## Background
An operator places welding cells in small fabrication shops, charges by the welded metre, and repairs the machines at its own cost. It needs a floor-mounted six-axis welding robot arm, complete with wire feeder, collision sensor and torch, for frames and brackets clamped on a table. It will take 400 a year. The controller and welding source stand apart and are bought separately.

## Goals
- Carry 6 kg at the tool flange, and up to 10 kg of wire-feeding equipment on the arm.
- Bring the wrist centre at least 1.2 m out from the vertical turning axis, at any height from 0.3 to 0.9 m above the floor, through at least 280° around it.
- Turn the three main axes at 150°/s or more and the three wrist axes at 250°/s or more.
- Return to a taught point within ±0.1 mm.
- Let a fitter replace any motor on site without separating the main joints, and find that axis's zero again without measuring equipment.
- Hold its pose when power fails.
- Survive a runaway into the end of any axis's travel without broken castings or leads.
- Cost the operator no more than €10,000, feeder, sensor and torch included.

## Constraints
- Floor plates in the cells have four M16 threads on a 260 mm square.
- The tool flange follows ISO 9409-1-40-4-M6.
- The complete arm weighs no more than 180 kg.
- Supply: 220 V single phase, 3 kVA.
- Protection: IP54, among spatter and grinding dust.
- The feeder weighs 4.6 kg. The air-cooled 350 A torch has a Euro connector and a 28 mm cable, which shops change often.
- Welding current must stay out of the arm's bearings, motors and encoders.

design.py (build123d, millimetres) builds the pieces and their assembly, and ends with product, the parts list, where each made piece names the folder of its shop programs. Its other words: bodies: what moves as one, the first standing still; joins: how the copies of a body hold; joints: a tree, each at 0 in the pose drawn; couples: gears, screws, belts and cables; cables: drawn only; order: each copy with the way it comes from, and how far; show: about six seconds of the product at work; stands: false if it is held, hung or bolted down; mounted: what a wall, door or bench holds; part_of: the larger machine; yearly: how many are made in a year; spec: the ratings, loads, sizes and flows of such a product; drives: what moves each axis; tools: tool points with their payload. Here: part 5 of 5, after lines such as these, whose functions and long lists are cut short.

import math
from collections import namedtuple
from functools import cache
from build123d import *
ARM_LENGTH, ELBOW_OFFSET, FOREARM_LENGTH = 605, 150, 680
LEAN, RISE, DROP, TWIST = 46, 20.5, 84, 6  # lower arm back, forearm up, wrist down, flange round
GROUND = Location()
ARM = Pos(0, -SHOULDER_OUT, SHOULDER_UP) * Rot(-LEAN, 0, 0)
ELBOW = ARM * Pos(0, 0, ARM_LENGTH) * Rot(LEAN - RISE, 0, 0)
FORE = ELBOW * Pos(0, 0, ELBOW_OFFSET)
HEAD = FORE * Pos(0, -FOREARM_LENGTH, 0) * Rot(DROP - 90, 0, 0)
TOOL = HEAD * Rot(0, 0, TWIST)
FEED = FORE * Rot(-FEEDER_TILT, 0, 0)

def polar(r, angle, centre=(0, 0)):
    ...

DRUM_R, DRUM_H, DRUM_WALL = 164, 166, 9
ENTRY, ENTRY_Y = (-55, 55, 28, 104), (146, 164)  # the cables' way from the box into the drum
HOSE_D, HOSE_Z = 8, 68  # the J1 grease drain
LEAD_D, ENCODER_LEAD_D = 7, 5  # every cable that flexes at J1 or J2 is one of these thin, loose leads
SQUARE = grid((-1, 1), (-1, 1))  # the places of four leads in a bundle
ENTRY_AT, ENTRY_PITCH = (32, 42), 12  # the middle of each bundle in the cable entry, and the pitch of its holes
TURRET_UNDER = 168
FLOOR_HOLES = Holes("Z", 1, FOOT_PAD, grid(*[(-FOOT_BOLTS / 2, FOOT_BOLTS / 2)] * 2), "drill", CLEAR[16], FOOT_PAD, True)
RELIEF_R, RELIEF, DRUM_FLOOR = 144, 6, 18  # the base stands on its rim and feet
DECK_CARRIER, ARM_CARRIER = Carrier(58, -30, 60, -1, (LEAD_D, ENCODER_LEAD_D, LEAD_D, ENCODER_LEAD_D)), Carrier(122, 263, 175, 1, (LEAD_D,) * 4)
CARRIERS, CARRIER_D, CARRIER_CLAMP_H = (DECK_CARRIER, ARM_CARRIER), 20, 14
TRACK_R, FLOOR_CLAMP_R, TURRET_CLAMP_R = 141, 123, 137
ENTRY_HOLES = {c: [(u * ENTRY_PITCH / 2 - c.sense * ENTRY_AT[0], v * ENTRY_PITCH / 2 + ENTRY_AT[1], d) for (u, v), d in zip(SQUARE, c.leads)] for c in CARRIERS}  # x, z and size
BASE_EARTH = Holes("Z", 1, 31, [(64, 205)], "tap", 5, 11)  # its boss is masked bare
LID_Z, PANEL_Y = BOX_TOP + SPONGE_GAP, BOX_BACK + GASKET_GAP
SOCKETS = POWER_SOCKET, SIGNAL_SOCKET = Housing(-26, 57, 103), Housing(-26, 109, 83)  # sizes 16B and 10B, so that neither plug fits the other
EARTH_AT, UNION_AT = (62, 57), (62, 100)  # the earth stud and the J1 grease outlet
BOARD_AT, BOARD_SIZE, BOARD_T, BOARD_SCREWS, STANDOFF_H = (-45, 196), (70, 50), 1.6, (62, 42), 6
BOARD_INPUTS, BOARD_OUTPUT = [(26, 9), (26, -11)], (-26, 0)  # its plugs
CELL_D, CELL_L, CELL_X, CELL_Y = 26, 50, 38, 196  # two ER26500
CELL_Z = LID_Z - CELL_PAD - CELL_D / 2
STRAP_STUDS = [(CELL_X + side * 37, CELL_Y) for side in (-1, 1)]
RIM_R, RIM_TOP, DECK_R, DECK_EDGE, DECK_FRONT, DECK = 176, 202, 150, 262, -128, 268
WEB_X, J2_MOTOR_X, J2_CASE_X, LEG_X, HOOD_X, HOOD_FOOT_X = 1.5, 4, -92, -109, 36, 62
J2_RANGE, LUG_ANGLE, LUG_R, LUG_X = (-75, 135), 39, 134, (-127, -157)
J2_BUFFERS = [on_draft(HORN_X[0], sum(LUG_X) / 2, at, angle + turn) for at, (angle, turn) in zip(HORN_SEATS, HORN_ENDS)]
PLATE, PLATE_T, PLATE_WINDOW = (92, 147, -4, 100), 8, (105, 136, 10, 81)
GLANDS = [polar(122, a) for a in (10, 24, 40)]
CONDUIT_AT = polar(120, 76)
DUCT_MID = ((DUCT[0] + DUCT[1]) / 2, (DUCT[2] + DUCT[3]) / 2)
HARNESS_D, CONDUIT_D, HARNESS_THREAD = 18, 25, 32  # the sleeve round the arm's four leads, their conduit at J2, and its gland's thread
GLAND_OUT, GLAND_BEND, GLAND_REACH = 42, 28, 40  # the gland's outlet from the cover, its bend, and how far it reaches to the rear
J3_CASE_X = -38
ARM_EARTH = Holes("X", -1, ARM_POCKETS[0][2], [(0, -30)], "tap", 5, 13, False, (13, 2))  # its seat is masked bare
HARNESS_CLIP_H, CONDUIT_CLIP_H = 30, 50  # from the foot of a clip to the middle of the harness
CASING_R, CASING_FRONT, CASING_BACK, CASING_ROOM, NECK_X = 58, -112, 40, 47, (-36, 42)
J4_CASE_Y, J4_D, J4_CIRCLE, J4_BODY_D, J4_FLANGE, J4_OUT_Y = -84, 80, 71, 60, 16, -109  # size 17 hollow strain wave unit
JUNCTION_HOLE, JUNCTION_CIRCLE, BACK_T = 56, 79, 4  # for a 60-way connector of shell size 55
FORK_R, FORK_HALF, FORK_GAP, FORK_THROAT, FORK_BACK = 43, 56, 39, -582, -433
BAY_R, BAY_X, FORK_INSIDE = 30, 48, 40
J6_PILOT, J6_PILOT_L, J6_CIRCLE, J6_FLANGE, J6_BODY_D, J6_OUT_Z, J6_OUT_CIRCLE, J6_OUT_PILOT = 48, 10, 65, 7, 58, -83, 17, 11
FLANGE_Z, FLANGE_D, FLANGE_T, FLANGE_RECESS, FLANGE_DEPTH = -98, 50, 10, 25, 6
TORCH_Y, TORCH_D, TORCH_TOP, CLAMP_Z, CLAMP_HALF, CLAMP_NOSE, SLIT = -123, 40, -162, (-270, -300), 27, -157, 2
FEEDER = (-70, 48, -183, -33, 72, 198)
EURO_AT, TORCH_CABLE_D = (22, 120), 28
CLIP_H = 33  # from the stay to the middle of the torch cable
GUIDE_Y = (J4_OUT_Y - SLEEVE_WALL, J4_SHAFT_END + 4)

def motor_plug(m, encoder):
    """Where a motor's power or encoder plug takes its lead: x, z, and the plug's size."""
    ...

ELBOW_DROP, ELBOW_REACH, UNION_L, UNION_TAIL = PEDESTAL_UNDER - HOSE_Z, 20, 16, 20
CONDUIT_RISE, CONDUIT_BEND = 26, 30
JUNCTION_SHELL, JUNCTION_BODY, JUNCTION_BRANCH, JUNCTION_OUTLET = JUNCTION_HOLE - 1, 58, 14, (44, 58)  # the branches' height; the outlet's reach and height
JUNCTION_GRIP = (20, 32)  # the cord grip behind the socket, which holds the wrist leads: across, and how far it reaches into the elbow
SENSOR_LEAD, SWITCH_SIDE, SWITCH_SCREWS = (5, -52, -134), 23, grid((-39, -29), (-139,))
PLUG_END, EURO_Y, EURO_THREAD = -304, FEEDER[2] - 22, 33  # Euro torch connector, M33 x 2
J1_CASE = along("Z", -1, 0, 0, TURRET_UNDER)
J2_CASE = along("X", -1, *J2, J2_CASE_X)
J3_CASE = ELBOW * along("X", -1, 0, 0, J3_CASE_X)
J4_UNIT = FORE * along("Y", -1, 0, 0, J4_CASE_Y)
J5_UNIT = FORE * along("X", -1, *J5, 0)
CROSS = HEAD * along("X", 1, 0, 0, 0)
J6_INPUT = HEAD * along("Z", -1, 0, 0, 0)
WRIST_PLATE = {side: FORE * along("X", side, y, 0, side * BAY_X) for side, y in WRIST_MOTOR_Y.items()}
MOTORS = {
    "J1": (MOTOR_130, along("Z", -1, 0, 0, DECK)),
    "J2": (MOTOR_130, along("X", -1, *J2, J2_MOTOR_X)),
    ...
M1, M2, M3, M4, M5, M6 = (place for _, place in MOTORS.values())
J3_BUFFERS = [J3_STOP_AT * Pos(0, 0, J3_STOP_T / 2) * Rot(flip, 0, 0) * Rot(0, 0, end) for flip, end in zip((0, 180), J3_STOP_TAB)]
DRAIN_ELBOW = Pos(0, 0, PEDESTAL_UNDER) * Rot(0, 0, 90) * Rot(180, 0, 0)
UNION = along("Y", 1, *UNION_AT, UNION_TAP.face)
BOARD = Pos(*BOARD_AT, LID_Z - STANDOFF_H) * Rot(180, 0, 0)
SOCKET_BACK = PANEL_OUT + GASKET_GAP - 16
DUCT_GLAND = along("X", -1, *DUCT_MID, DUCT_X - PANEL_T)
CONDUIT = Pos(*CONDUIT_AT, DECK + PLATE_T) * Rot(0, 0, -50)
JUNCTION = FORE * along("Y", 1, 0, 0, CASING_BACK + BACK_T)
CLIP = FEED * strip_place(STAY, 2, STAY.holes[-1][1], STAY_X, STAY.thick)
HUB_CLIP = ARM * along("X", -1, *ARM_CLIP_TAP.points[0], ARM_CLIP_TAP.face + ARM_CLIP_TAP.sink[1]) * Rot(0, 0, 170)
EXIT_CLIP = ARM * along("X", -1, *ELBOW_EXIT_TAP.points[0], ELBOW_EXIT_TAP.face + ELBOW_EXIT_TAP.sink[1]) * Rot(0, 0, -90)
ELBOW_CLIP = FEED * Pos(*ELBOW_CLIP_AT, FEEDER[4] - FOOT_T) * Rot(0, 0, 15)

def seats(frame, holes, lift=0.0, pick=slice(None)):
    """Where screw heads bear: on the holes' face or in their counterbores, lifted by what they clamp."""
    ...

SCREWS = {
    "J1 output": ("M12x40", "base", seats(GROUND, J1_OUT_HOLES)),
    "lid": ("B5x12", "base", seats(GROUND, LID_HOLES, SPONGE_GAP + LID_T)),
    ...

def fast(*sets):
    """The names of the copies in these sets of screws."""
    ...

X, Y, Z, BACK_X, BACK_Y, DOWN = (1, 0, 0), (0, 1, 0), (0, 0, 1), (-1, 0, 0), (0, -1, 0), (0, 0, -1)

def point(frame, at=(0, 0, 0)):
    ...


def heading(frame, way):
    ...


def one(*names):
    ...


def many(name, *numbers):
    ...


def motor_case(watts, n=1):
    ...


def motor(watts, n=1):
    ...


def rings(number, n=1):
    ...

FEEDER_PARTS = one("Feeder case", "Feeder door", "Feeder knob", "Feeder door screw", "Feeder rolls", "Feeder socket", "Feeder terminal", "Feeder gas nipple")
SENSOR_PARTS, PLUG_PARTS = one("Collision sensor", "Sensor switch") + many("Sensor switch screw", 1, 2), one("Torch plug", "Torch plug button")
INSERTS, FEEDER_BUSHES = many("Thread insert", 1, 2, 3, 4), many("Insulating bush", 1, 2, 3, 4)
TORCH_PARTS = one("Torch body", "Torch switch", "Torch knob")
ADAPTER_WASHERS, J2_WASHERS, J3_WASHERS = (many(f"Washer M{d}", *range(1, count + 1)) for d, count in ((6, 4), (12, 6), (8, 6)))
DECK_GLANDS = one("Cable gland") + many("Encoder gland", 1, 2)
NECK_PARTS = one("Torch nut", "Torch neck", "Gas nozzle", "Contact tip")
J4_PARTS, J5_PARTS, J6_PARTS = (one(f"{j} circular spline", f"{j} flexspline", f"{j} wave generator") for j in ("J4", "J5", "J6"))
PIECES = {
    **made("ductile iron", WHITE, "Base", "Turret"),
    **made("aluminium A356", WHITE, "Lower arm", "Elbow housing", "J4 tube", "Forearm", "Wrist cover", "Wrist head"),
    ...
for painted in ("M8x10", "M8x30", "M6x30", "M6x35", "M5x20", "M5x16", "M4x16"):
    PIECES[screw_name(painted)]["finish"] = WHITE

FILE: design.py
BODIES = {
    "base": one("Base", "J1 reducer output", "J1 output O-ring"),
    "turret": one("Turret", "Zero mark-2", "J1 reducer case", "J1 case O-ring", "J1 stop pin", "Buffer ring", "Gland plate", "Conduit elbow", "Duct cover", "Harness gland", "Gland nut", "J2 reducer case", "J2 case O-ring")
    + motor_case(1500, 1) + motor_case(1500, 2) + many("Large motor O-ring", 1, 2) + DECK_GLANDS + many("Grease nipple", 1, 2) + many("J2 buffer", 1, 2)
    + many("Lifting eye", 1, 2, 3) + many("Carrier clamp", 3, 4),
    "lower arm": one("Lower arm", "J2 reducer output", "J2 output O-ring", "Dowel 10x20-2", "J3 reducer output", "J3 output O-ring", "Dowel 8x16", "Conduit clip", "Harness clip-1") + J2_WASHERS + J3_WASHERS,
    "elbow": one("Elbow housing", "J3 reducer case", "J3 case O-ring", "J3 stop", "J3 buffer-1", "J3 buffer-2", "Small motor O-ring", "Grease nipple-3", "J4 circular spline", "Belt box", "J4 motor plate", "J4 motor cover", "J4 belt", "Elbow cover",
                 "Harness junction", "J4 tube", "Bearing 6812 outer", "J4 lip seal", "Feeder bracket", "Feeder inlet", "Cable stay", "Cable clip", "Harness clip-2")
    + motor_case(750) + motor_case(200) + FEEDER_PARTS + PLUG_PARTS + FEEDER_BUSHES + many("Feeder foot", 1, 2, 3, 4),
    "forearm": one("Forearm", "J4 flexspline", "J4 sleeve", "Cable guide", "Dowel 4x12", "Dowel 4x10-1", "Zero mark-3", "Bearing 6812 inner", "J5 belt", "J6 belt", "J5 circular spline", "J5 bearing cap", "Bearing 6906 outer")
    + many("Wrist cover", 1, 2) + many("Wrist motor plate", 1, 2) + motor_case(100, 1) + motor_case(100, 2) + many("Bearing 698 outer", 1, 2),
    "wrist head": one("Wrist head", "J5 flexspline", "J5 journal", "Bearing 6906 inner", "Circlip", "J6 circular spline", "Dowel 4x10-2", "Zero mark-4", "Wrist mark", "J6 shim")
    + many("Grease plug", 1, 2) + many("Bearing 698 outer", 3, 4) + many("Bearing 6000 outer", 1, 2),
    "tool": one("Tool flange", "J6 flexspline", "Dowel 6x12", "Dowel 4x10-3", "Flange mark", "Insulating adapter", "Sensor boot", "Torch holder", "Torch clamp") + INSERTS + ADAPTER_WASHERS + SENSOR_PARTS + TORCH_PARTS + NECK_PARTS,
    "J1 rotor": one("Motor 1500 W rotor-1", "J1 input gear"),
    "J2 rotor": one("Motor 1500 W rotor-2", "J2 input gear"),
    "J3 rotor": one("Motor 750 W rotor", "J3 input gear"),
    "J4 input": one("J4 wave generator", "J4 pulley"),
    "J4 rotor": one("Motor 200 W rotor", "J4 motor pulley"),
    "J5 input": one("J5 wave generator", "J5 shaft", "J5 shim", "Wrist pulley-1") + many("Bearing 698 inner", 1, 2),
    "J5 rotor": one("Motor 100 W rotor-1", "Wrist motor pulley-1"),
    "J6 input": one("J6 wave generator", "J6 shaft", "Mitre gear-2") + many("Bearing 6000 inner", 1, 2),
    "J6 cross shaft": one("Cross shaft", "Mitre gear-1", "Wrist pulley-2") + many("Bearing 698 inner", 3, 4),
    "J6 rotor": one("Motor 100 W rotor-2", "Wrist motor pulley-2"),
}
for key, (_, body, _) in SCREWS.items():
    BODIES[body] += fast(key)


def hinge(name, on, moves, frame, at, axis, travel=None):
    return {"name": name, "type": "hinge", "on": on, "moves": moves, "at": point(frame, at), "axis": heading(frame, axis), **({"range": list(travel)} if travel else {})}


def spinner(body, on, frame, z):
    return hinge(body, on, body, frame, (0, 0, z), Z)

JOINTS = [
    hinge("J1", "base", "turret", GROUND, (0, 0, TURRET_UNDER), Z, (-165, 165)),
    hinge("J2", "turret", "lower arm", ARM, (J2_CASE_X, 0, 0), X, [LEAN + end for end in J2_RANGE]),
    hinge("J3", "lower arm", "elbow", ELBOW, (J3_CASE_X, 0, 0), X, (RISE - LEAN - 170, RISE - LEAN + 83)),
    # The wrist's ranges are the bare arm's; with a torch cable fitted, the controller is taught narrower ones
    hinge("J4", "elbow", "forearm", FORE, (0, J4_OUT_Y, 0), BACK_Y, (-180, 180)),
    hinge("J5", "forearm", "wrist head", HEAD, (0, 0, 0), X, (-DROP - 130, 130 - DROP)),
    hinge("J6", "wrist head", "tool", HEAD, (0, 0, J6_OUT_Z), DOWN, (TWIST - 360, TWIST + 360)),
    spinner("J1 rotor", "turret", M1, 0), spinner("J2 rotor", "turret", M2, 0), spinner("J3 rotor", "elbow", M3, 0),
    spinner("J4 input", "elbow", J4_UNIT, 0), spinner("J4 rotor", "elbow", M4, 0),
    spinner("J5 input", "forearm", J5_UNIT, BAY_X), spinner("J5 rotor", "forearm", M5, 0),
    spinner("J6 input", "wrist head", J6_INPUT, 34), spinner("J6 cross shaft", "wrist head", CROSS, FORK_GAP), spinner("J6 rotor", "forearm", M6, 0),
]


def reduction(follows, drive, ratio, *between):
    return {"follows": follows, "drive": drive, "ratio": ratio, "between": one(*between), "unit": True}


COUPLES = [
    reduction("J1 rotor", "J1", 105, "J1 input gear", "J1 reducer output"),
    reduction("J2 rotor", "J2", -101, "J2 input gear", "J2 reducer output"),
    reduction("J3 rotor", "J3", 121, "J3 input gear", "J3 reducer output"),
    reduction("J4 input", "J4", -50, "J4 wave generator", "J4 flexspline"),
    {"follows": "J4 rotor", "drive": "J4 input", "between": one("J4 motor pulley", "J4 pulley"), "belt": "J4 belt-1"},
    reduction("J5 input", "J5", 100, "J5 wave generator", "J5 flexspline"),
    {"follows": "J5 rotor", "drive": "J5 input", "between": one("Wrist motor pulley-1", "Wrist pulley-1"), "belt": "J5 belt-1"},
    reduction("J6 input", "J6", -50, "J6 wave generator", "J6 flexspline"),
    {"follows": "J6 cross shaft", "drive": "J6 input", "ratio": -1, "between": many("Mitre gear", 1, 2)},
    {"follows": "J6 rotor", "drive": "J6 cross shaft", "between": one("Wrist motor pulley-2", "Wrist pulley-2"), "belt": "J6 belt-1"},
]


def drive(joint, watts, n, rated, peak, speed, **more):
    return {"joint": joint, "by": [f"Motor {watts} W stator-{n}", f"Motor {watts} W rotor-{n}"], "rated": rated, "peak": peak, "speed": speed, "brake": True, **more}


# Rated torque is the lesser of the reducer's rating and the motor's torque through the gearing (80% cycloidal, 70% strain wave).
DRIVES = [drive("J1", 1500, 1, 412, 1029, 170), drive("J2", 1500, 2, 578, 1730, 175), drive("J3", 750, 1, 167, 412, 185),
          drive("J4", 200, 1, 21, 44, 330), drive("J5", 100, 1, 16, 37, 360), drive("J6", 100, 2, 7, 23, 600, **{"with": "J5"})]

JOINS = [[*one(a, b), how] for a, b, how in [
    ("Dowel 10x20-1", "Base", "press"), ("Dowel 10x20-2", "Lower arm", "press"), ("Dowel 8x16", "Lower arm", "press"), ("Dowel 4x12", "J4 sleeve", "press"),
    ("Dowel 6x12", "Tool flange", "press"),  # a transition fit, m6 in the standard's H7 hole; the adapter shuts it in
    *[(f"Standoff-{n}", "Box lid", "weld") for n in (1, 2, 3, 4)], *[(f"Strap stud-{n}", "Box lid", "weld") for n in (1, 2)], ("Zero mark-1", "Base", "glue"), ("Zero mark-2", "Turret", "glue"),
    ("J1 stop pin", "Turret", "press"), ("Buffer ring", "J1 stop pin", "glue"),
    ("Cable entry", "Base", "press"), ("Cell pad", "Box lid", "glue"), ("J1 dust seal", "Base", "glue"), ("J3 buffer-1", "J3 stop", "glue"), ("J3 buffer-2", "J3 stop", "glue"),
    ("Zero mark-3", "Forearm", "glue"), ("Zero mark-4", "Wrist head", "glue"), ("Wrist mark", "J6 circular spline", "glue"), ("Flange mark", "Tool flange", "glue"),
    ("Dowel 4x10-1", "J4 sleeve", "press"), ("Dowel 4x10-2", "Wrist head", "press"), ("Dowel 4x10-3", "Tool flange", "press"),
    ("Bearing 6812 outer", "J4 tube", "press"), ("J4 lip seal", "J4 tube", "press"), ("Cable guide", "J4 sleeve", "glue"),
    ("Bearing 6906 inner", "J5 journal", "press"), ("Circlip", "J5 journal", "snap"),
    *[(f"Bearing 698 outer-{n}", "J5 bearing cap" if n < 3 else "J5 journal", "press") for n in (1, 2, 3, 4)],
    *[(f"Bearing 698 inner-{n}", "J5 shaft" if n < 3 else "Cross shaft", "press") for n in (1, 2, 3, 4)],
    *[(f"Bearing 6000 inner-{n}", "J6 shaft", "press") for n in (1, 2)],
    ("Torch body", "Torch clamp", "clamp"),
]]


def put(copies, frame=None, way=Z, travel=60):
    return {"put": copies, **({"from": heading(frame, way), "travel": travel} if frame else {})}


def screw_in(*sets):
    """A step for each way that the screws of these sets come from."""
    steps = {}
    for key in sets:
        size, _, places = SCREWS[key]
        for name, place in zip(fast(key), places):
            steps.setdefault((key, *(round(v, 3) for v in heading(place, Z))), put([], place, Z, int(size.split("x")[1]) + 2))["put"].append(name)
    return list(steps.values())


def sideways(names, places, axis, lift):
    """Screws under an overhang: each comes in toward the axis, then goes down its hole."""
    steps = []
    for name, place in zip(names, places):
        out = place.position - axis.position
        out = (out - axis.direction * out.dot(axis.direction)).normalized()
        steps.append({"put": [name], "path": [[lift * v for v in heading(place, Z)], list(out * 40)]})
    return steps


def group(name, steps, frame=None, way=Z, travel=60):
    return [{"group": name, "steps": steps}, put([f"@{name}"], frame, way, travel)]


def wound(belt):  # an endless belt is slipped over its pulleys, then tensioned by sliding the motor
    return {"put": one(belt), "in_place": "wound"}


def geared_motor(joint, watts, n, seal):
    place = MOTORS[joint][1]
    return group(f"{joint} motor", [put(motor(watts, n)), put([seal], place, Z, 70), put(one(f"{joint} input gear"), place), *screw_in(f"{joint} gear")], place, DOWN, 130) + screw_in(f"{joint} motor")


def cycloid_unit(joint, frame):
    steps = [put(one(f"{joint} reducer case", f"{joint} reducer output")), put(one(f"{joint} case O-ring"), frame, DOWN, 40), put(one(f"{joint} output O-ring"), frame, Z, 10)]
    return group(f"{joint} reducer", steps, frame, Z, 60)


def wrist_motor(joint, n, side):  # its leads are drawn out of the window on their slack, and plugged before it slides in
    place = WRIST_PLATE[side]
    steps = [put(motor(100, n)), put(many("Wrist motor plate", n), place, Z, 30), *screw_in(f"{joint} motor"), put(many("Wrist motor pulley", n), place, Z, 30), *screw_in(f"{joint} motor pulley")]
    return group(f"{joint} motor", steps, place, Z, 110) + screw_in(f"{joint} plate") + [wound(f"{joint} belt")]


FLOOR_BOLTS, J4_AXIS = many("Floor bolt", 1, 2, 3, 4), Axis(point(FORE), heading(FORE, Y))
ORDER = [
    # The diamond pins are pressed in with their lands across the line to the pilot.
    put(one("Base")), put(one("Dowel 10x20-1"), GROUND, Z, 20), put(one("J1 dust seal") + many("Carrier clamp", 1, 2), GROUND, Z, DRUM_H), put(one("Drain elbow"), GROUND, DOWN, 12), *screw_in("base earth"),
    # The loom is built on a bench through the gland plate and the duct cover, and clamped while the turret hangs over the drum; its crimped contacts click into the sockets last.
    *group("turret", [put(one("Turret")), put(one("J1 stop pin"), GROUND, DOWN, 50), put(one("Buffer ring"), GROUND, DOWN, 30), *cycloid_unit("J1", J1_CASE), *screw_in("J1 case"),
                      put(many("Carrier clamp", 3, 4), GROUND, DOWN, 12)], GROUND, Z, 110),
    *screw_in("J1 output"), *sideways(FLOOR_BOLTS, seats(GROUND, FLOOR_HOLES), Axis.Z, 40),
    put(many("Grease nipple", 1, 2), GROUND, Z, 20), *screw_in("J1 vent"), put(many("Zero mark", 1, 2), GROUND, BACK_Y, 10),
    *geared_motor("J1", 1500, 1, "Large motor O-ring-1"),
    put(one("Gland plate"), GROUND, Z, 20), *screw_in("gland plate"), put(DECK_GLANDS + one("Conduit elbow") + many("Lifting eye", 1, 2, 3), GROUND, Z, 20),
    *group("duct cover", [put(one("Duct cover")), put(one("Harness gland"), DUCT_GLAND, Z, 12), put(one("Gland nut"), DUCT_GLAND, DOWN, 10)], GROUND, BACK_X, 20), *screw_in("duct"),
    *cycloid_unit("J2", J2_CASE), *screw_in("J2 case"), *[put(many("J2 buffer", n), place, Z, 12) for n, place in enumerate(J2_BUFFERS, 1)], *screw_in("J2 drain"),
    *geared_motor("J2", 1500, 2, "Large motor O-ring-2"),
    *group("lower arm", [put(one("Lower arm")), put(one("Dowel 10x20-2", "Dowel 8x16"), ARM, X, 20), *screw_in("grease outlets", "arm earth")], ARM, BACK_X, 100),
    put(J2_WASHERS, ARM, BACK_X, 10), *screw_in("J2 output"), put(one("Conduit clip"), ARM, BACK_X, 12),
    *group("elbow", [put(one("Elbow housing")), put(one("Grease nipple-3"), ELBOW, Y, 10), *cycloid_unit("J3", J3_CASE), *screw_in("J3 case"), put(one("J3 stop"), ELBOW, BACK_X, 30), *screw_in("J3 stop"),
                     *[put(many("J3 buffer", n), place, Y, 12) for n, place in enumerate(J3_BUFFERS, 1)]], ELBOW, X, 60),
    put(J3_WASHERS, ARM, BACK_X, 10), *screw_in("J3 output"), put(one("Harness clip-1"), ARM, BACK_X, 12), *geared_motor("J3", 750, 1, "Small motor O-ring-1"),
    *group("J4 reducer", [put(J4_PARTS), put(one("J4 pulley"), FORE, Y, 30), *screw_in("J4 pulley")], FORE, BACK_Y, 110), *screw_in("J4 case"),
    put(one("J4 tube"), FORE, BACK_Y, 20), *screw_in("tube"),
    put(rings(6812), FORE, BACK_Y, 30), put(one("J4 lip seal"), FORE, BACK_Y, 15),
    *group("J4 sleeve", [put(one("J4 sleeve")), put(one("Cable guide", "Dowel 4x10-1"), FORE, Y, 15), put(one("Dowel 4x12"), FORE, BACK_Y, 12)], FORE, BACK_Y, 250), *screw_in("sleeve"),
    put(one("Belt box"), FORE, X, 30), *screw_in("belt box"),
    *group("J4 motor", [put(motor(200)), put(one("J4 motor plate"), M4, Z, 35), *screw_in("J4 motor"), put(one("J4 motor pulley"), M4, Z, 30), *screw_in("J4 motor pulley")], FORE, Y, 80),
    wound("J4 belt"), *screw_in("J4 plate"), put(one("J4 motor cover"), FORE, Y, 100), *screw_in("J4 cover", "J4 cover side"),
    *group("wrist", [
        put(one("Forearm")), put(one("Zero mark-3"), FORE, Z, 10),
        *group("wrist head", [put(one("Wrist head")), put(one("Dowel 4x10-2"), HEAD, BACK_X, 25), put(one("Grease plug-1", "Zero mark-4"), HEAD, BACK_Y, 10), put(one("Grease plug-2"), HEAD, Y, 10)], FORE, BACK_Y, 100),
        # Each small shaft is pressed into its first bearing over an anvil on the inner ring; the second bearing follows under a sleeve that bears on both its rings.
        *group("J5 drive", [put(one("J5 bearing cap")), put(rings(698, 1), FORE, X, 10), put(one("J5 shaft"), FORE, X, 40), put(rings(698, 2), FORE, BACK_X, 30), put(one("J5 shim"), FORE, BACK_X, 20),
                            put(one("Wrist pulley-1"), FORE, BACK_X, 20), put(J5_PARTS[2:], FORE, X, 20), *screw_in("J5 pulley", "J5 wave generator"),
                            put(J5_PARTS[:2], FORE, X, 20), *screw_in("J5 case")], FORE, BACK_X, 45), *screw_in("J5 cap", "J5 output"),
        put(one("J6 shim"), HEAD, DOWN, 40),
        *group("J6 shaft", [put(one("J6 shaft")), put(rings(6000, 1), HEAD, Z, 25), put(rings(6000, 2), HEAD, DOWN, 25), put(one("Mitre gear-2"), HEAD, Z, 15), *screw_in("J6 gear")], HEAD, DOWN, 60),
        put(J6_PARTS, HEAD, DOWN, 20), *screw_in("J6 case", "J6 wave generator"),
        *group("tool flange", [put(one("Tool flange")), put(one("Dowel 6x12"), HEAD, DOWN, 12), put(one("Dowel 4x10-3"), HEAD, Z, 10)], HEAD, DOWN, 10),
        *screw_in("flange"), put(one("Wrist mark", "Flange mark"), HEAD, BACK_Y, 10),
        *group("J6 cartridge", [put(one("J5 journal")), put(rings(698, 3), FORE, BACK_X, 10), put(one("Cross shaft"), FORE, BACK_X, 55), put(rings(698, 4), FORE, X, 30),
                                put(one("Mitre gear-1"), FORE, BACK_X, 15), *screw_in("cross gear"), put(one("Wrist pulley-2"), FORE, X, 20), *screw_in("J6 pulley")], FORE, X, 55), *screw_in("journal"),
        put(rings(6906), FORE, X, 40), put(one("Circlip"), FORE, X, 30)], FORE, BACK_Y, 20),
    *sideways(fast("forearm"), SCREWS["forearm"][2], J4_AXIS, 18),
    put(one("Elbow cover"), FORE, Y, 20), *screw_in("elbow cover"), put(one("Harness junction"), FORE, Y, 40), *screw_in("junction"),
    *wrist_motor("J5", 1, -1), *wrist_motor("J6", 2, 1), put(one("Wrist cover-1"), FORE, BACK_X, 30), put(one("Wrist cover-2"), FORE, X, 30), *screw_in("right cover", "left cover"),
    put(one("Cable entry"), GROUND, Y, 115), put(one("Panel gasket"), GROUND, Y, 10), put(one("Lid gasket"), GROUND, Y, 130),
    *group("connector panel", [put(one("Connector panel")), put(one("Socket gasket", "Signal socket gasket"), GROUND, Y, 25), put(one("Socket", "Signal socket", "Drain union"), GROUND, Y, 25),
                               *screw_in("sockets", "earth", "J1 outlet"), put(one("Earth nut"), GROUND, Y, 16)], GROUND, Y, 30), *screw_in("panel"),
    {"group": "box lid", "steps": [put(one("Box lid")), put(many("Standoff", 1, 2, 3, 4) + many("Strap stud", 1, 2), GROUND, DOWN, 10), put(one("Battery board"), GROUND, DOWN, 10), *screw_in("board"),
                                   *[put(one(name), GROUND, DOWN, 35) for name in ("Cell pad", "Backup cell-1", "Backup cell-2", "Battery strap")], put(many("Nut M4", 1, 2), GROUND, DOWN, 8)]},
    {"put": ["@box lid"], "path": [[0, 0, 9], [0, 16.5, 0], [0, 0, 40]]}, *screw_in("lid"),
    *group("feeder", [put(FEEDER_PARTS), put(many("Feeder foot", 1, 2, 3, 4), FEED, DOWN, 15), put(one("Feeder bracket"), FEED, DOWN, 15), put(FEEDER_BUSHES, FEED, DOWN, 10), *screw_in("feeder"),
                      put(one("Cable stay"), FEED, Z, 10), *screw_in("stay"), put(one("Cable clip"), CLIP, Z, 15), *screw_in("clip")], FORE, Z, 40), *screw_in("bracket"),
    put(one("Feeder inlet"), FEED, Y, 15), put(one("Harness clip-2"), FEED, Z, 12),
    *group("adapter", [put(one("Insulating adapter")), put(INSERTS, TOOL, DOWN, 10)], TOOL, DOWN, 15), put(ADAPTER_WASHERS, TOOL, DOWN, 20), *screw_in("adapter"),
    put(SENSOR_PARTS, TOOL, DOWN, 15), *screw_in("sensor"), put(one("Sensor boot"), TOOL, DOWN, 45),
    put(one("Torch holder"), TOOL, DOWN, 20), *screw_in("stem", "stem flat"), put(one("Torch clamp"), TOOL, BACK_Y, 35), *screw_in("holder"),
    put(TORCH_PARTS, TOOL, Z, 40), *screw_in("clamp"), put(NECK_PARTS, TOOL, DOWN, 20), put(PLUG_PARTS, FEED, BACK_Y, 20),
]


# Electrics. The cabinet (220 V single phase, 3 kVA; left out) holds the drives, the brake relays and the two-channel stop chain, which cuts the drives and drops the brakes.
#   Power socket: six three-phase drive outputs, 220 V. J1 and J2 8.2 A (25 A peak, 1.5 mm2) on the six 40 A contacts; J3 4.1 A (12 A, 1 mm2) on two 10 A contacts a phase,
#     here and at the junction; J4 1.5 A, J5 and J6 1.1 A (4.5 A, 0.34 mm2); brakes 24 V 3.2 A in all, a relay output each; feeder motor 24 V 3.5 A from the welding source.
#     That takes 29 of the 36 small contacts, and 53 of the junction's 60, whose 7 spare ones are earthed and stand between power and signal. The cabinet has a breaker for the drives and a fuse for each 24 V line.
#   The leads are robot cable for bends of 7.5 diameters and 180 degrees of twist a metre, with thin-walled ETFE cores (2.1 across at 1.5 mm2, 1.7 at 1, 1.1 at 0.34, 0.85 at 0.14); the signal leads are screened.
#   The four wrist leads, which J4 twists 280 degrees a metre, have no jacket: they are greased twisted pairs and triples, 2.4 across at most, loose in braided sleeves, for bends of R 18 and 360 degrees a metre.
#   Protective earth goes from the power socket to the stud on the panel, on to the base and the lid, as a core of each power lead to that motor's frame,
#     and as a core of the harness to the screw in the lower arm's hub, so no link that holds 220 V wiring is earthed through a bearing.
#   Signal socket: six serial encoders, 5 V 0.6 A; the collision sensor's break contact, 24 V 10 mA, to an input of the stop chain.
#   Backup: two 3.6 V cells feed the six encoders (0.4 mA) through the battery board and the signal socket.
#   J1 and J2 have a power lead (three phases, earth and the brake's pair) and an encoder lead each. The arm's harness is four loose leads: J3 and the feeder's motor (8 cores), J4 to J6 (16),
#     and two for the encoders and the sensor (12 and 14). They end in the junction on the elbow, where the leads of J3 to J6 and the feeder begin.
#     The sensor's lead joins the torch cable, and goes on from the feeder in the feeder's lead.
#   Welding current (350 A), gas and wire come from the source to the feeder's terminal, nipple and inlet by the cell's own lines, and go on through the torch cable to tip and nozzle.
def via(body, frame, at, way):
    return [body, point(frame, at), heading(frame, way)]


def cable(d, *through, finish="black rubber"):
    return {"d": d, "finish": finish, "through": list(through)}


def plug(body, joint, encoder, way=BACK_X):
    m, place = MOTORS[joint]
    x, z, size = motor_plug(m, encoder)
    return via(body, place, (x, 0, z) if way == BACK_X else (x - 0.6 * size, -way[1] * size / 2, z), way)


def drum(body, r, angle, z, sense):
    return via(body, GROUND, (*polar(r, angle), z), (*polar(sense, angle + 90), 0))


def bundle(through):
    """The ways of four leads that lie side by side along one way, without twist; it begins toward the front."""
    side, before, leads = Vector(X), Vector(BACK_Y), [[] for _ in SQUARE]
    for body, at, way in through:
        ahead = Vector(way)
        side -= (before + ahead) * (side.dot(ahead) / (1 + before.dot(ahead)))
        for lead, (u, v) in zip(leads, SQUARE):
            lead.append([body, list(Vector(at) + (side * u + ahead.cross(side) * v) * (LEAD_D / 2)), way])
        before = ahead
    return leads


def rolling_loop(c):
    """From a carrier's clamp on the floor, round its fold and back to its clamp under the turret. The fold rolls half as far as J1 turns, so each leg spans 88 degrees or more."""
    low, high = DRUM_FLOOR + CARRIER_D / 2, TURRET_UNDER - CARRIER_D / 2
    fold = [(c.fold + c.sense * math.degrees(reach / TRACK_R), (low + high) / 2 + up, *polar(1, turn)) for turn in (0, 45, 90, 135, 180) for reach, up in [polar((high - low) / 2, turn - 90)]]
    return [drum("base", FLOOR_CLAMP_R, c.floor, DRUM_FLOOR + CARRIER_CLAMP_H, c.sense), drum("base", TRACK_R - 2, (c.floor + 2 * c.fold) / 3 - c.sense * 8, low, c.sense),
            *(via("base" if ahead > -0.5 else "turret", GROUND, (*polar(TRACK_R, angle), z), (*polar(c.sense * ahead, angle + 90), up)) for angle, z, ahead, up in fold),
            drum("turret", TRACK_R, (c.fold + c.turret) / 2, high, -c.sense), drum("turret", TURRET_CLAMP_R, c.turret, TURRET_UNDER - CARRIER_CLAMP_H, -c.sense)]


def over_j1(c, sockets, *onward):
    """A carrier's four leads: from their sockets through the cable entry and the carrier, up into the turret's ring, and on together."""
    rise = via("turret", GROUND, (*polar(RING_R, c.turret - c.sense * 21), RING_Z - 32), Z)
    starts = [[via("base", GROUND, at, BACK_Y) for at in ((s.x + 0.7 * x, SOCKET_BACK, s.z + z - ENTRY_AT[1]), (x, ENTRY_Y[1] + 2, z), (x, ENTRY_Y[0], z))] for s, (x, z, _) in zip(sockets, ENTRY_HOLES[c])]
    return [start + lead for start, lead in zip(starts, bundle([*rolling_loop(c), rise, *onward]))]


def through_deck(at, r=None, z=None):
    """Back along the turret's ring at that radius and height, and up through a gland."""
    back = [drum("turret", r, DECK_CARRIER.turret + 2, z, -1)] if r else []
    return [*back, *(via("turret", GROUND, (*at, high), Z) for high in (DECK - 8, DECK + PLATE_T + 24))]


def wrist_lead(u, v):
    """From the junction through the hollow J4 shaft into the forearm, where two loose turns give slack for J4 and for drawing the motor out."""
    start = math.degrees(math.atan2(v, u))
    turns = [(polar(21, start + 90 * k), -290 - 11 * k, polar(1, start + 90 * k + 90)) for k in range(9)]
    return [via("elbow", FORE, (u, CASING_BACK + BACK_T - JUNCTION_GRIP[1], v), BACK_Y), via("elbow", FORE, (u, GUIDE_Y[1] + 6, v), BACK_Y), via("forearm", FORE, (u, GUIDE_Y[0] - 10, v), BACK_Y),
            via("forearm", FORE, (3 * u, -200, 3 * v), BACK_Y), via("forearm", FORE, (4 * u, -262, v), BACK_Y),
            *(via("forearm", FORE, (x, y, z), (dx, -1.2 if k in (0, 8) else -0.33, dz)) for k, ((x, z), y, (dx, dz)) in enumerate(turns))]


def branch(angle):
    return via("elbow", JUNCTION, (*polar(JUNCTION_BODY / 2, angle), JUNCTION_BRANCH), (*polar(1, angle), 0))


EARTH_STUD, EARTH_GREEN = via("base", GROUND, (EARTH_AT[0], PANEL_Y - 6, EARTH_AT[1]), BACK_Y), "#8fb520 plastic"
CELL_END = [(CELL_X + side * CELL_D / 2, CELL_Y - CELL_L / 2, CELL_Z - 6) for side in (-1, 1)]
RING_R, RING_Z = 112, 222  # where the leads run in the turret's ring
J1_POWER, J1_ENCODER, J2_POWER, J2_ENCODER = over_j1(DECK_CARRIER, (POWER_SOCKET, SIGNAL_SOCKET) * 2)
# At J2 the harness swings in a loop 780 long behind the shoulder, nearly in one plane: over the whole range it bends no tighter than R 74 and twists 20 degrees a metre each way
J2_LOOP = [via("turret", DUCT_GLAND, (GLAND_BEND, 0, GLAND_OUT), X), via("turret", GROUND, (-245, 146, 223), Y), via("turret", GROUND, (-234, 246, 274), (0.2, 0.5, 0.85)),
           via("turret", GROUND, (-209, 226, 378), (0.2, -0.75, 0.65)), via("lower arm", ARM, (-199, 166, 113), (0, -0.6, -0.8)), via("lower arm", HUB_CLIP, (0, 0, CONDUIT_CLIP_H), X)]
UP_THE_ARM = [via("lower arm", ARM, (-173, -24, 60), (0.3, 0.1, 1)), via("lower arm", ARM, (-160, 0, 170), (0.15, 0, 1)), via("lower arm", ARM, (-122, 0, 380), (0.12, 0, 1)),
              via("lower arm", ARM, (-110, 4, 530), Z), via("lower arm", EXIT_CLIP, (0, 0, HARNESS_CLIP_H), X), via("lower arm", ARM, (-164, 12, ARM_LENGTH + 31), (-1, 0.1, 0)),
              via("elbow", ELBOW, (-222, 82, 22), (0, 1, 0.3)), via("elbow", ELBOW, (-200, 130, 120), (0, -0.1, 1)), via("elbow", ELBOW, (-202, 50, 226), (0, -1, 0.45)), via("elbow", ELBOW, (-150, -18, 244), (1, -0.2, 0.1)),
              via("elbow", ELBOW_CLIP, (0, 0, HARNESS_CLIP_H), X), via("elbow", FORE, (-8, 50, 99), (0.35, 1, -0.1)), via("elbow", JUNCTION, (0, -JUNCTION_OUTLET[0], JUNCTION_OUTLET[1]), Y)]
HARNESS = over_j1(ARM_CARRIER, (POWER_SOCKET, SIGNAL_SOCKET) * 2, drum("turret", RING_R, ARM_CARRIER.turret, RING_Z, 1), via("turret", GROUND, (-116, -28, 230), (-0.2, -1, 0.2)),
                  via("turret", GROUND, (-160, *DUCT_MID), BACK_X), via("turret", DUCT_GLAND, (0, 0, GLAND_OUT - GLAND_BEND), Z), *J2_LOOP, *UP_THE_ARM)
CABLES = [
    cable(LEAD_D, *J1_POWER, *through_deck(GLANDS[2], RING_R + 1, RING_Z - 4), via("turret", GROUND, (88, 50, 331), (-0.2, -1, 0.2)), plug("turret", "J1", False, Y)),
    cable(ENCODER_LEAD_D, *J1_ENCODER, *through_deck(GLANDS[1], RING_R - 10, RING_Z + 4), via("turret", GROUND, (106, 16, 376), (-0.1, -0.5, 1)), plug("turret", "J1", True)),
    cable(ENCODER_LEAD_D, *J2_ENCODER, *through_deck(GLANDS[0], RING_R + 20, RING_Z - 10), via("turret", GROUND, (134, -8, 372), (0.25, -0.45, 1)), plug("turret", "J2", True)),
    cable(LEAD_D, *J2_POWER, *through_deck(CONDUIT_AT), via("turret", CONDUIT, (CONDUIT_BEND, 0, CONDUIT_RISE + CONDUIT_BEND), X), via("turret", GROUND, (68, 60, 382), (0.1, -0.1, 1)), plug("turret", "J2", False)),
    *[cable(LEAD_D, *lead) for lead in HARNESS],
    # The carriers are open-wound, greased springs of 1.5 wire, in which the leads lie loose; the innermost lead bends on R 54, 7.7 diameters.
    *[cable(CARRIER_D, *rolling_loop(c), finish="zinc steel") for c in CARRIERS],
    cable(CONDUIT_D, *J2_LOOP), cable(HARNESS_D, J2_LOOP[-1], *UP_THE_ARM),  # the harness's corrugated conduit, and its braided sleeve
    cable(HOSE_D, via("base", DRAIN_ELBOW, (ELBOW_REACH, 0, ELBOW_DROP), X), via("base", GROUND, (0, ENTRY_Y[1] + 2, HOSE_Z), Y), via("base", UNION, (0, 0, -UNION_TAIL), Z), finish="white plastic"),
    cable(7, branch(90), via("elbow", ELBOW, (30, 78, 55), (0.3, 0, -1)), via("elbow", ELBOW, (48, 62, -48), (0.2, -0.7, -1)), via("elbow", ELBOW, (84, 6, -82), (1, -0.4, 0)), plug("elbow", "J3", False)),
    cable(5, branch(70), via("elbow", ELBOW, (52, 76, 55), (0.5, 0, -1)), via("elbow", ELBOW, (100, 62, -28), (0.4, -0.6, -1)), via("elbow", ELBOW, (142, 8, -76), (1, -0.4, 0)), plug("elbow", "J3", True)),
    cable(5, branch(40), via("elbow", FORE, (70, 48, -66), (1, -0.6, 0)), plug("elbow", "J4", False)),
    cable(4, branch(15), via("elbow", FORE, (54, 66, -40), (0.5, 0, -1)), via("elbow", FORE, (76, 69, -64), X), plug("elbow", "J4", True)),
    cable(5, *wrist_lead(-3, 3), via("forearm", FORE, (-7.5, -435, 28), BACK_Y), via("forearm", FORE, (-7.5, -531, 28), BACK_Y), plug("forearm", "J5", False, BACK_Y)),
    cable(4, *wrist_lead(3, 3), via("forearm", FORE, (14, -435, 28), BACK_Y), via("forearm", FORE, (36, -536, 28), BACK_Y), plug("forearm", "J5", True, BACK_Y)),
    cable(5, *wrist_lead(3, -3), plug("forearm", "J6", False)),
    cable(4, *wrist_lead(-3, -3), plug("forearm", "J6", True)),
    cable(7, branch(-165), via("elbow", FORE, (-48, 62, 40), Z), via("elbow", FORE, (-48, 52, 105), (0, -0.3, 1)), via("elbow", FEED, (-48, FEEDER[3], 140), BACK_Y)),
    cable(TORCH_CABLE_D, via("elbow", FEED, (EURO_AT[0], PLUG_END, EURO_AT[1]), BACK_Y), via("elbow", CLIP, (0, 0, CLIP_H), BACK_Y), via("elbow", FORE, (-60, -548, 181), (-0.55, -0.8, -0.35)),
          via("tool", FORE, (-150, -690, 68), (-0.05, -0.8, -0.6)), via("tool", FORE, (-94, -809, -23), (0.85, -0.25, -0.45)), via("tool", TOOL, (0, TORCH_Y, TORCH_TOP), DOWN)),
    cable(12, via("tool", TOOL, SENSOR_LEAD, BACK_Y), via("tool", TOOL, (-18, -101, -139), (-0.6, -1, -0.2)), via("tool", TOOL, (-20, -141, -165), (0.4, -0.55, -1)), via("tool", TOOL, (-4, TORCH_Y - 26, -208), DOWN)),
    *[cable(2, via("base", GROUND, end, BACK_Y), via("base", GROUND, (end[0] - 14, 167, 120 - 3 * k), (-1, 0.2, -0.25)), via("base", BOARD, (*BOARD_INPUTS[k], 22), DOWN), via("base", BOARD, (*BOARD_INPUTS[k], BOARD_T), DOWN), finish="red plastic")
      for k, end in enumerate(CELL_END)],
    cable(4, via("base", BOARD, (*BOARD_OUTPUT, BOARD_T), Z), via("base", BOARD, (*BOARD_OUTPUT, 16), Z), via("base", GROUND, (-34, SOCKET_BACK, SIGNAL_SOCKET.z + 8), Y)),
    cable(4, EARTH_STUD, via("base", GROUND, (36, 215, EARTH_AT[1] + 8), BACK_X), via("base", GROUND, (10, SOCKET_BACK, POWER_SOCKET.z + 12), Y), finish=EARTH_GREEN),
    cable(4, EARTH_STUD, via("base", GROUND, (*BASE_EARTH.points[0], BASE_EARTH.face + 5), DOWN), finish=EARTH_GREEN),
    cable(3, EARTH_STUD, via("base", GROUND, (80, 214, 85), Z), via("base", GROUND, (*STRAP_STUDS[1], LID_Z - 6), Z), finish=EARTH_GREEN),
    cable(3, via("lower arm", HUB_CLIP, (14, 0, CONDUIT_CLIP_H - 6), X), via("lower arm", seats(ARM, ARM_EARTH)[0], (0, 0, 5), DOWN), finish=EARTH_GREEN),
]

product = {
    "name": "Six-axis arc welding robot",
    "yearly": 400,
    "pieces": PIECES,
    "bodies": BODIES,
    "joins": JOINS,
    "joints": JOINTS,
    "couples": COUPLES,
    "drives": DRIVES,
    "tools": [{"on": "Tool flange-1", "at": point(TOOL, (0, 0, FLANGE_Z)), "payload_kg": 6}],
    "cables": CABLES,
    "order": ORDER,
    "show": [{"move": {"J1": -85, "J2": 40, "J3": -15, "J4": 20, "J5": -15}, "seconds": 1.2},
             {"move": {"J1": -30, "J2": 70, "J3": -25, "J4": 25, "J5": -40, "J6": -35}, "seconds": 1.2},
             {"move": {"J1": 0, "J2": 63, "J3": -14, "J4": 0, "J5": -44, "J6": 0}, "seconds": 1.1, "steady": True},
             {"move": {"J1": 30, "J2": 70, "J3": -25, "J4": -25, "J5": -40, "J6": 35}, "seconds": 1.1, "steady": True},
             {"move": {"J1": 85, "J2": 35, "J3": -20, "J4": 0, "J5": -10, "J6": 0}, "seconds": 1},
             {"move": {"J1": 0, "J2": 0, "J3": 0, "J5": 0}, "seconds": 1.2}],
    "stands": False,
    "mounted": one("Base") + FLOOR_BOLTS,
    "part_of": "welding cell",
    "spec": {"grams": 160000, "volts": 220, "watts": 3000, "ip": 54, "mates": [["Tool flange-1", "PCD 40"], ["Base-1", "holes 260"]],
             "loads": [{"on": "Tool flange-1", "newtons": 60, "way": list(DOWN)}, {"on": "Elbow housing-1", "newtons": 100, "way": list(DOWN)}]},
}
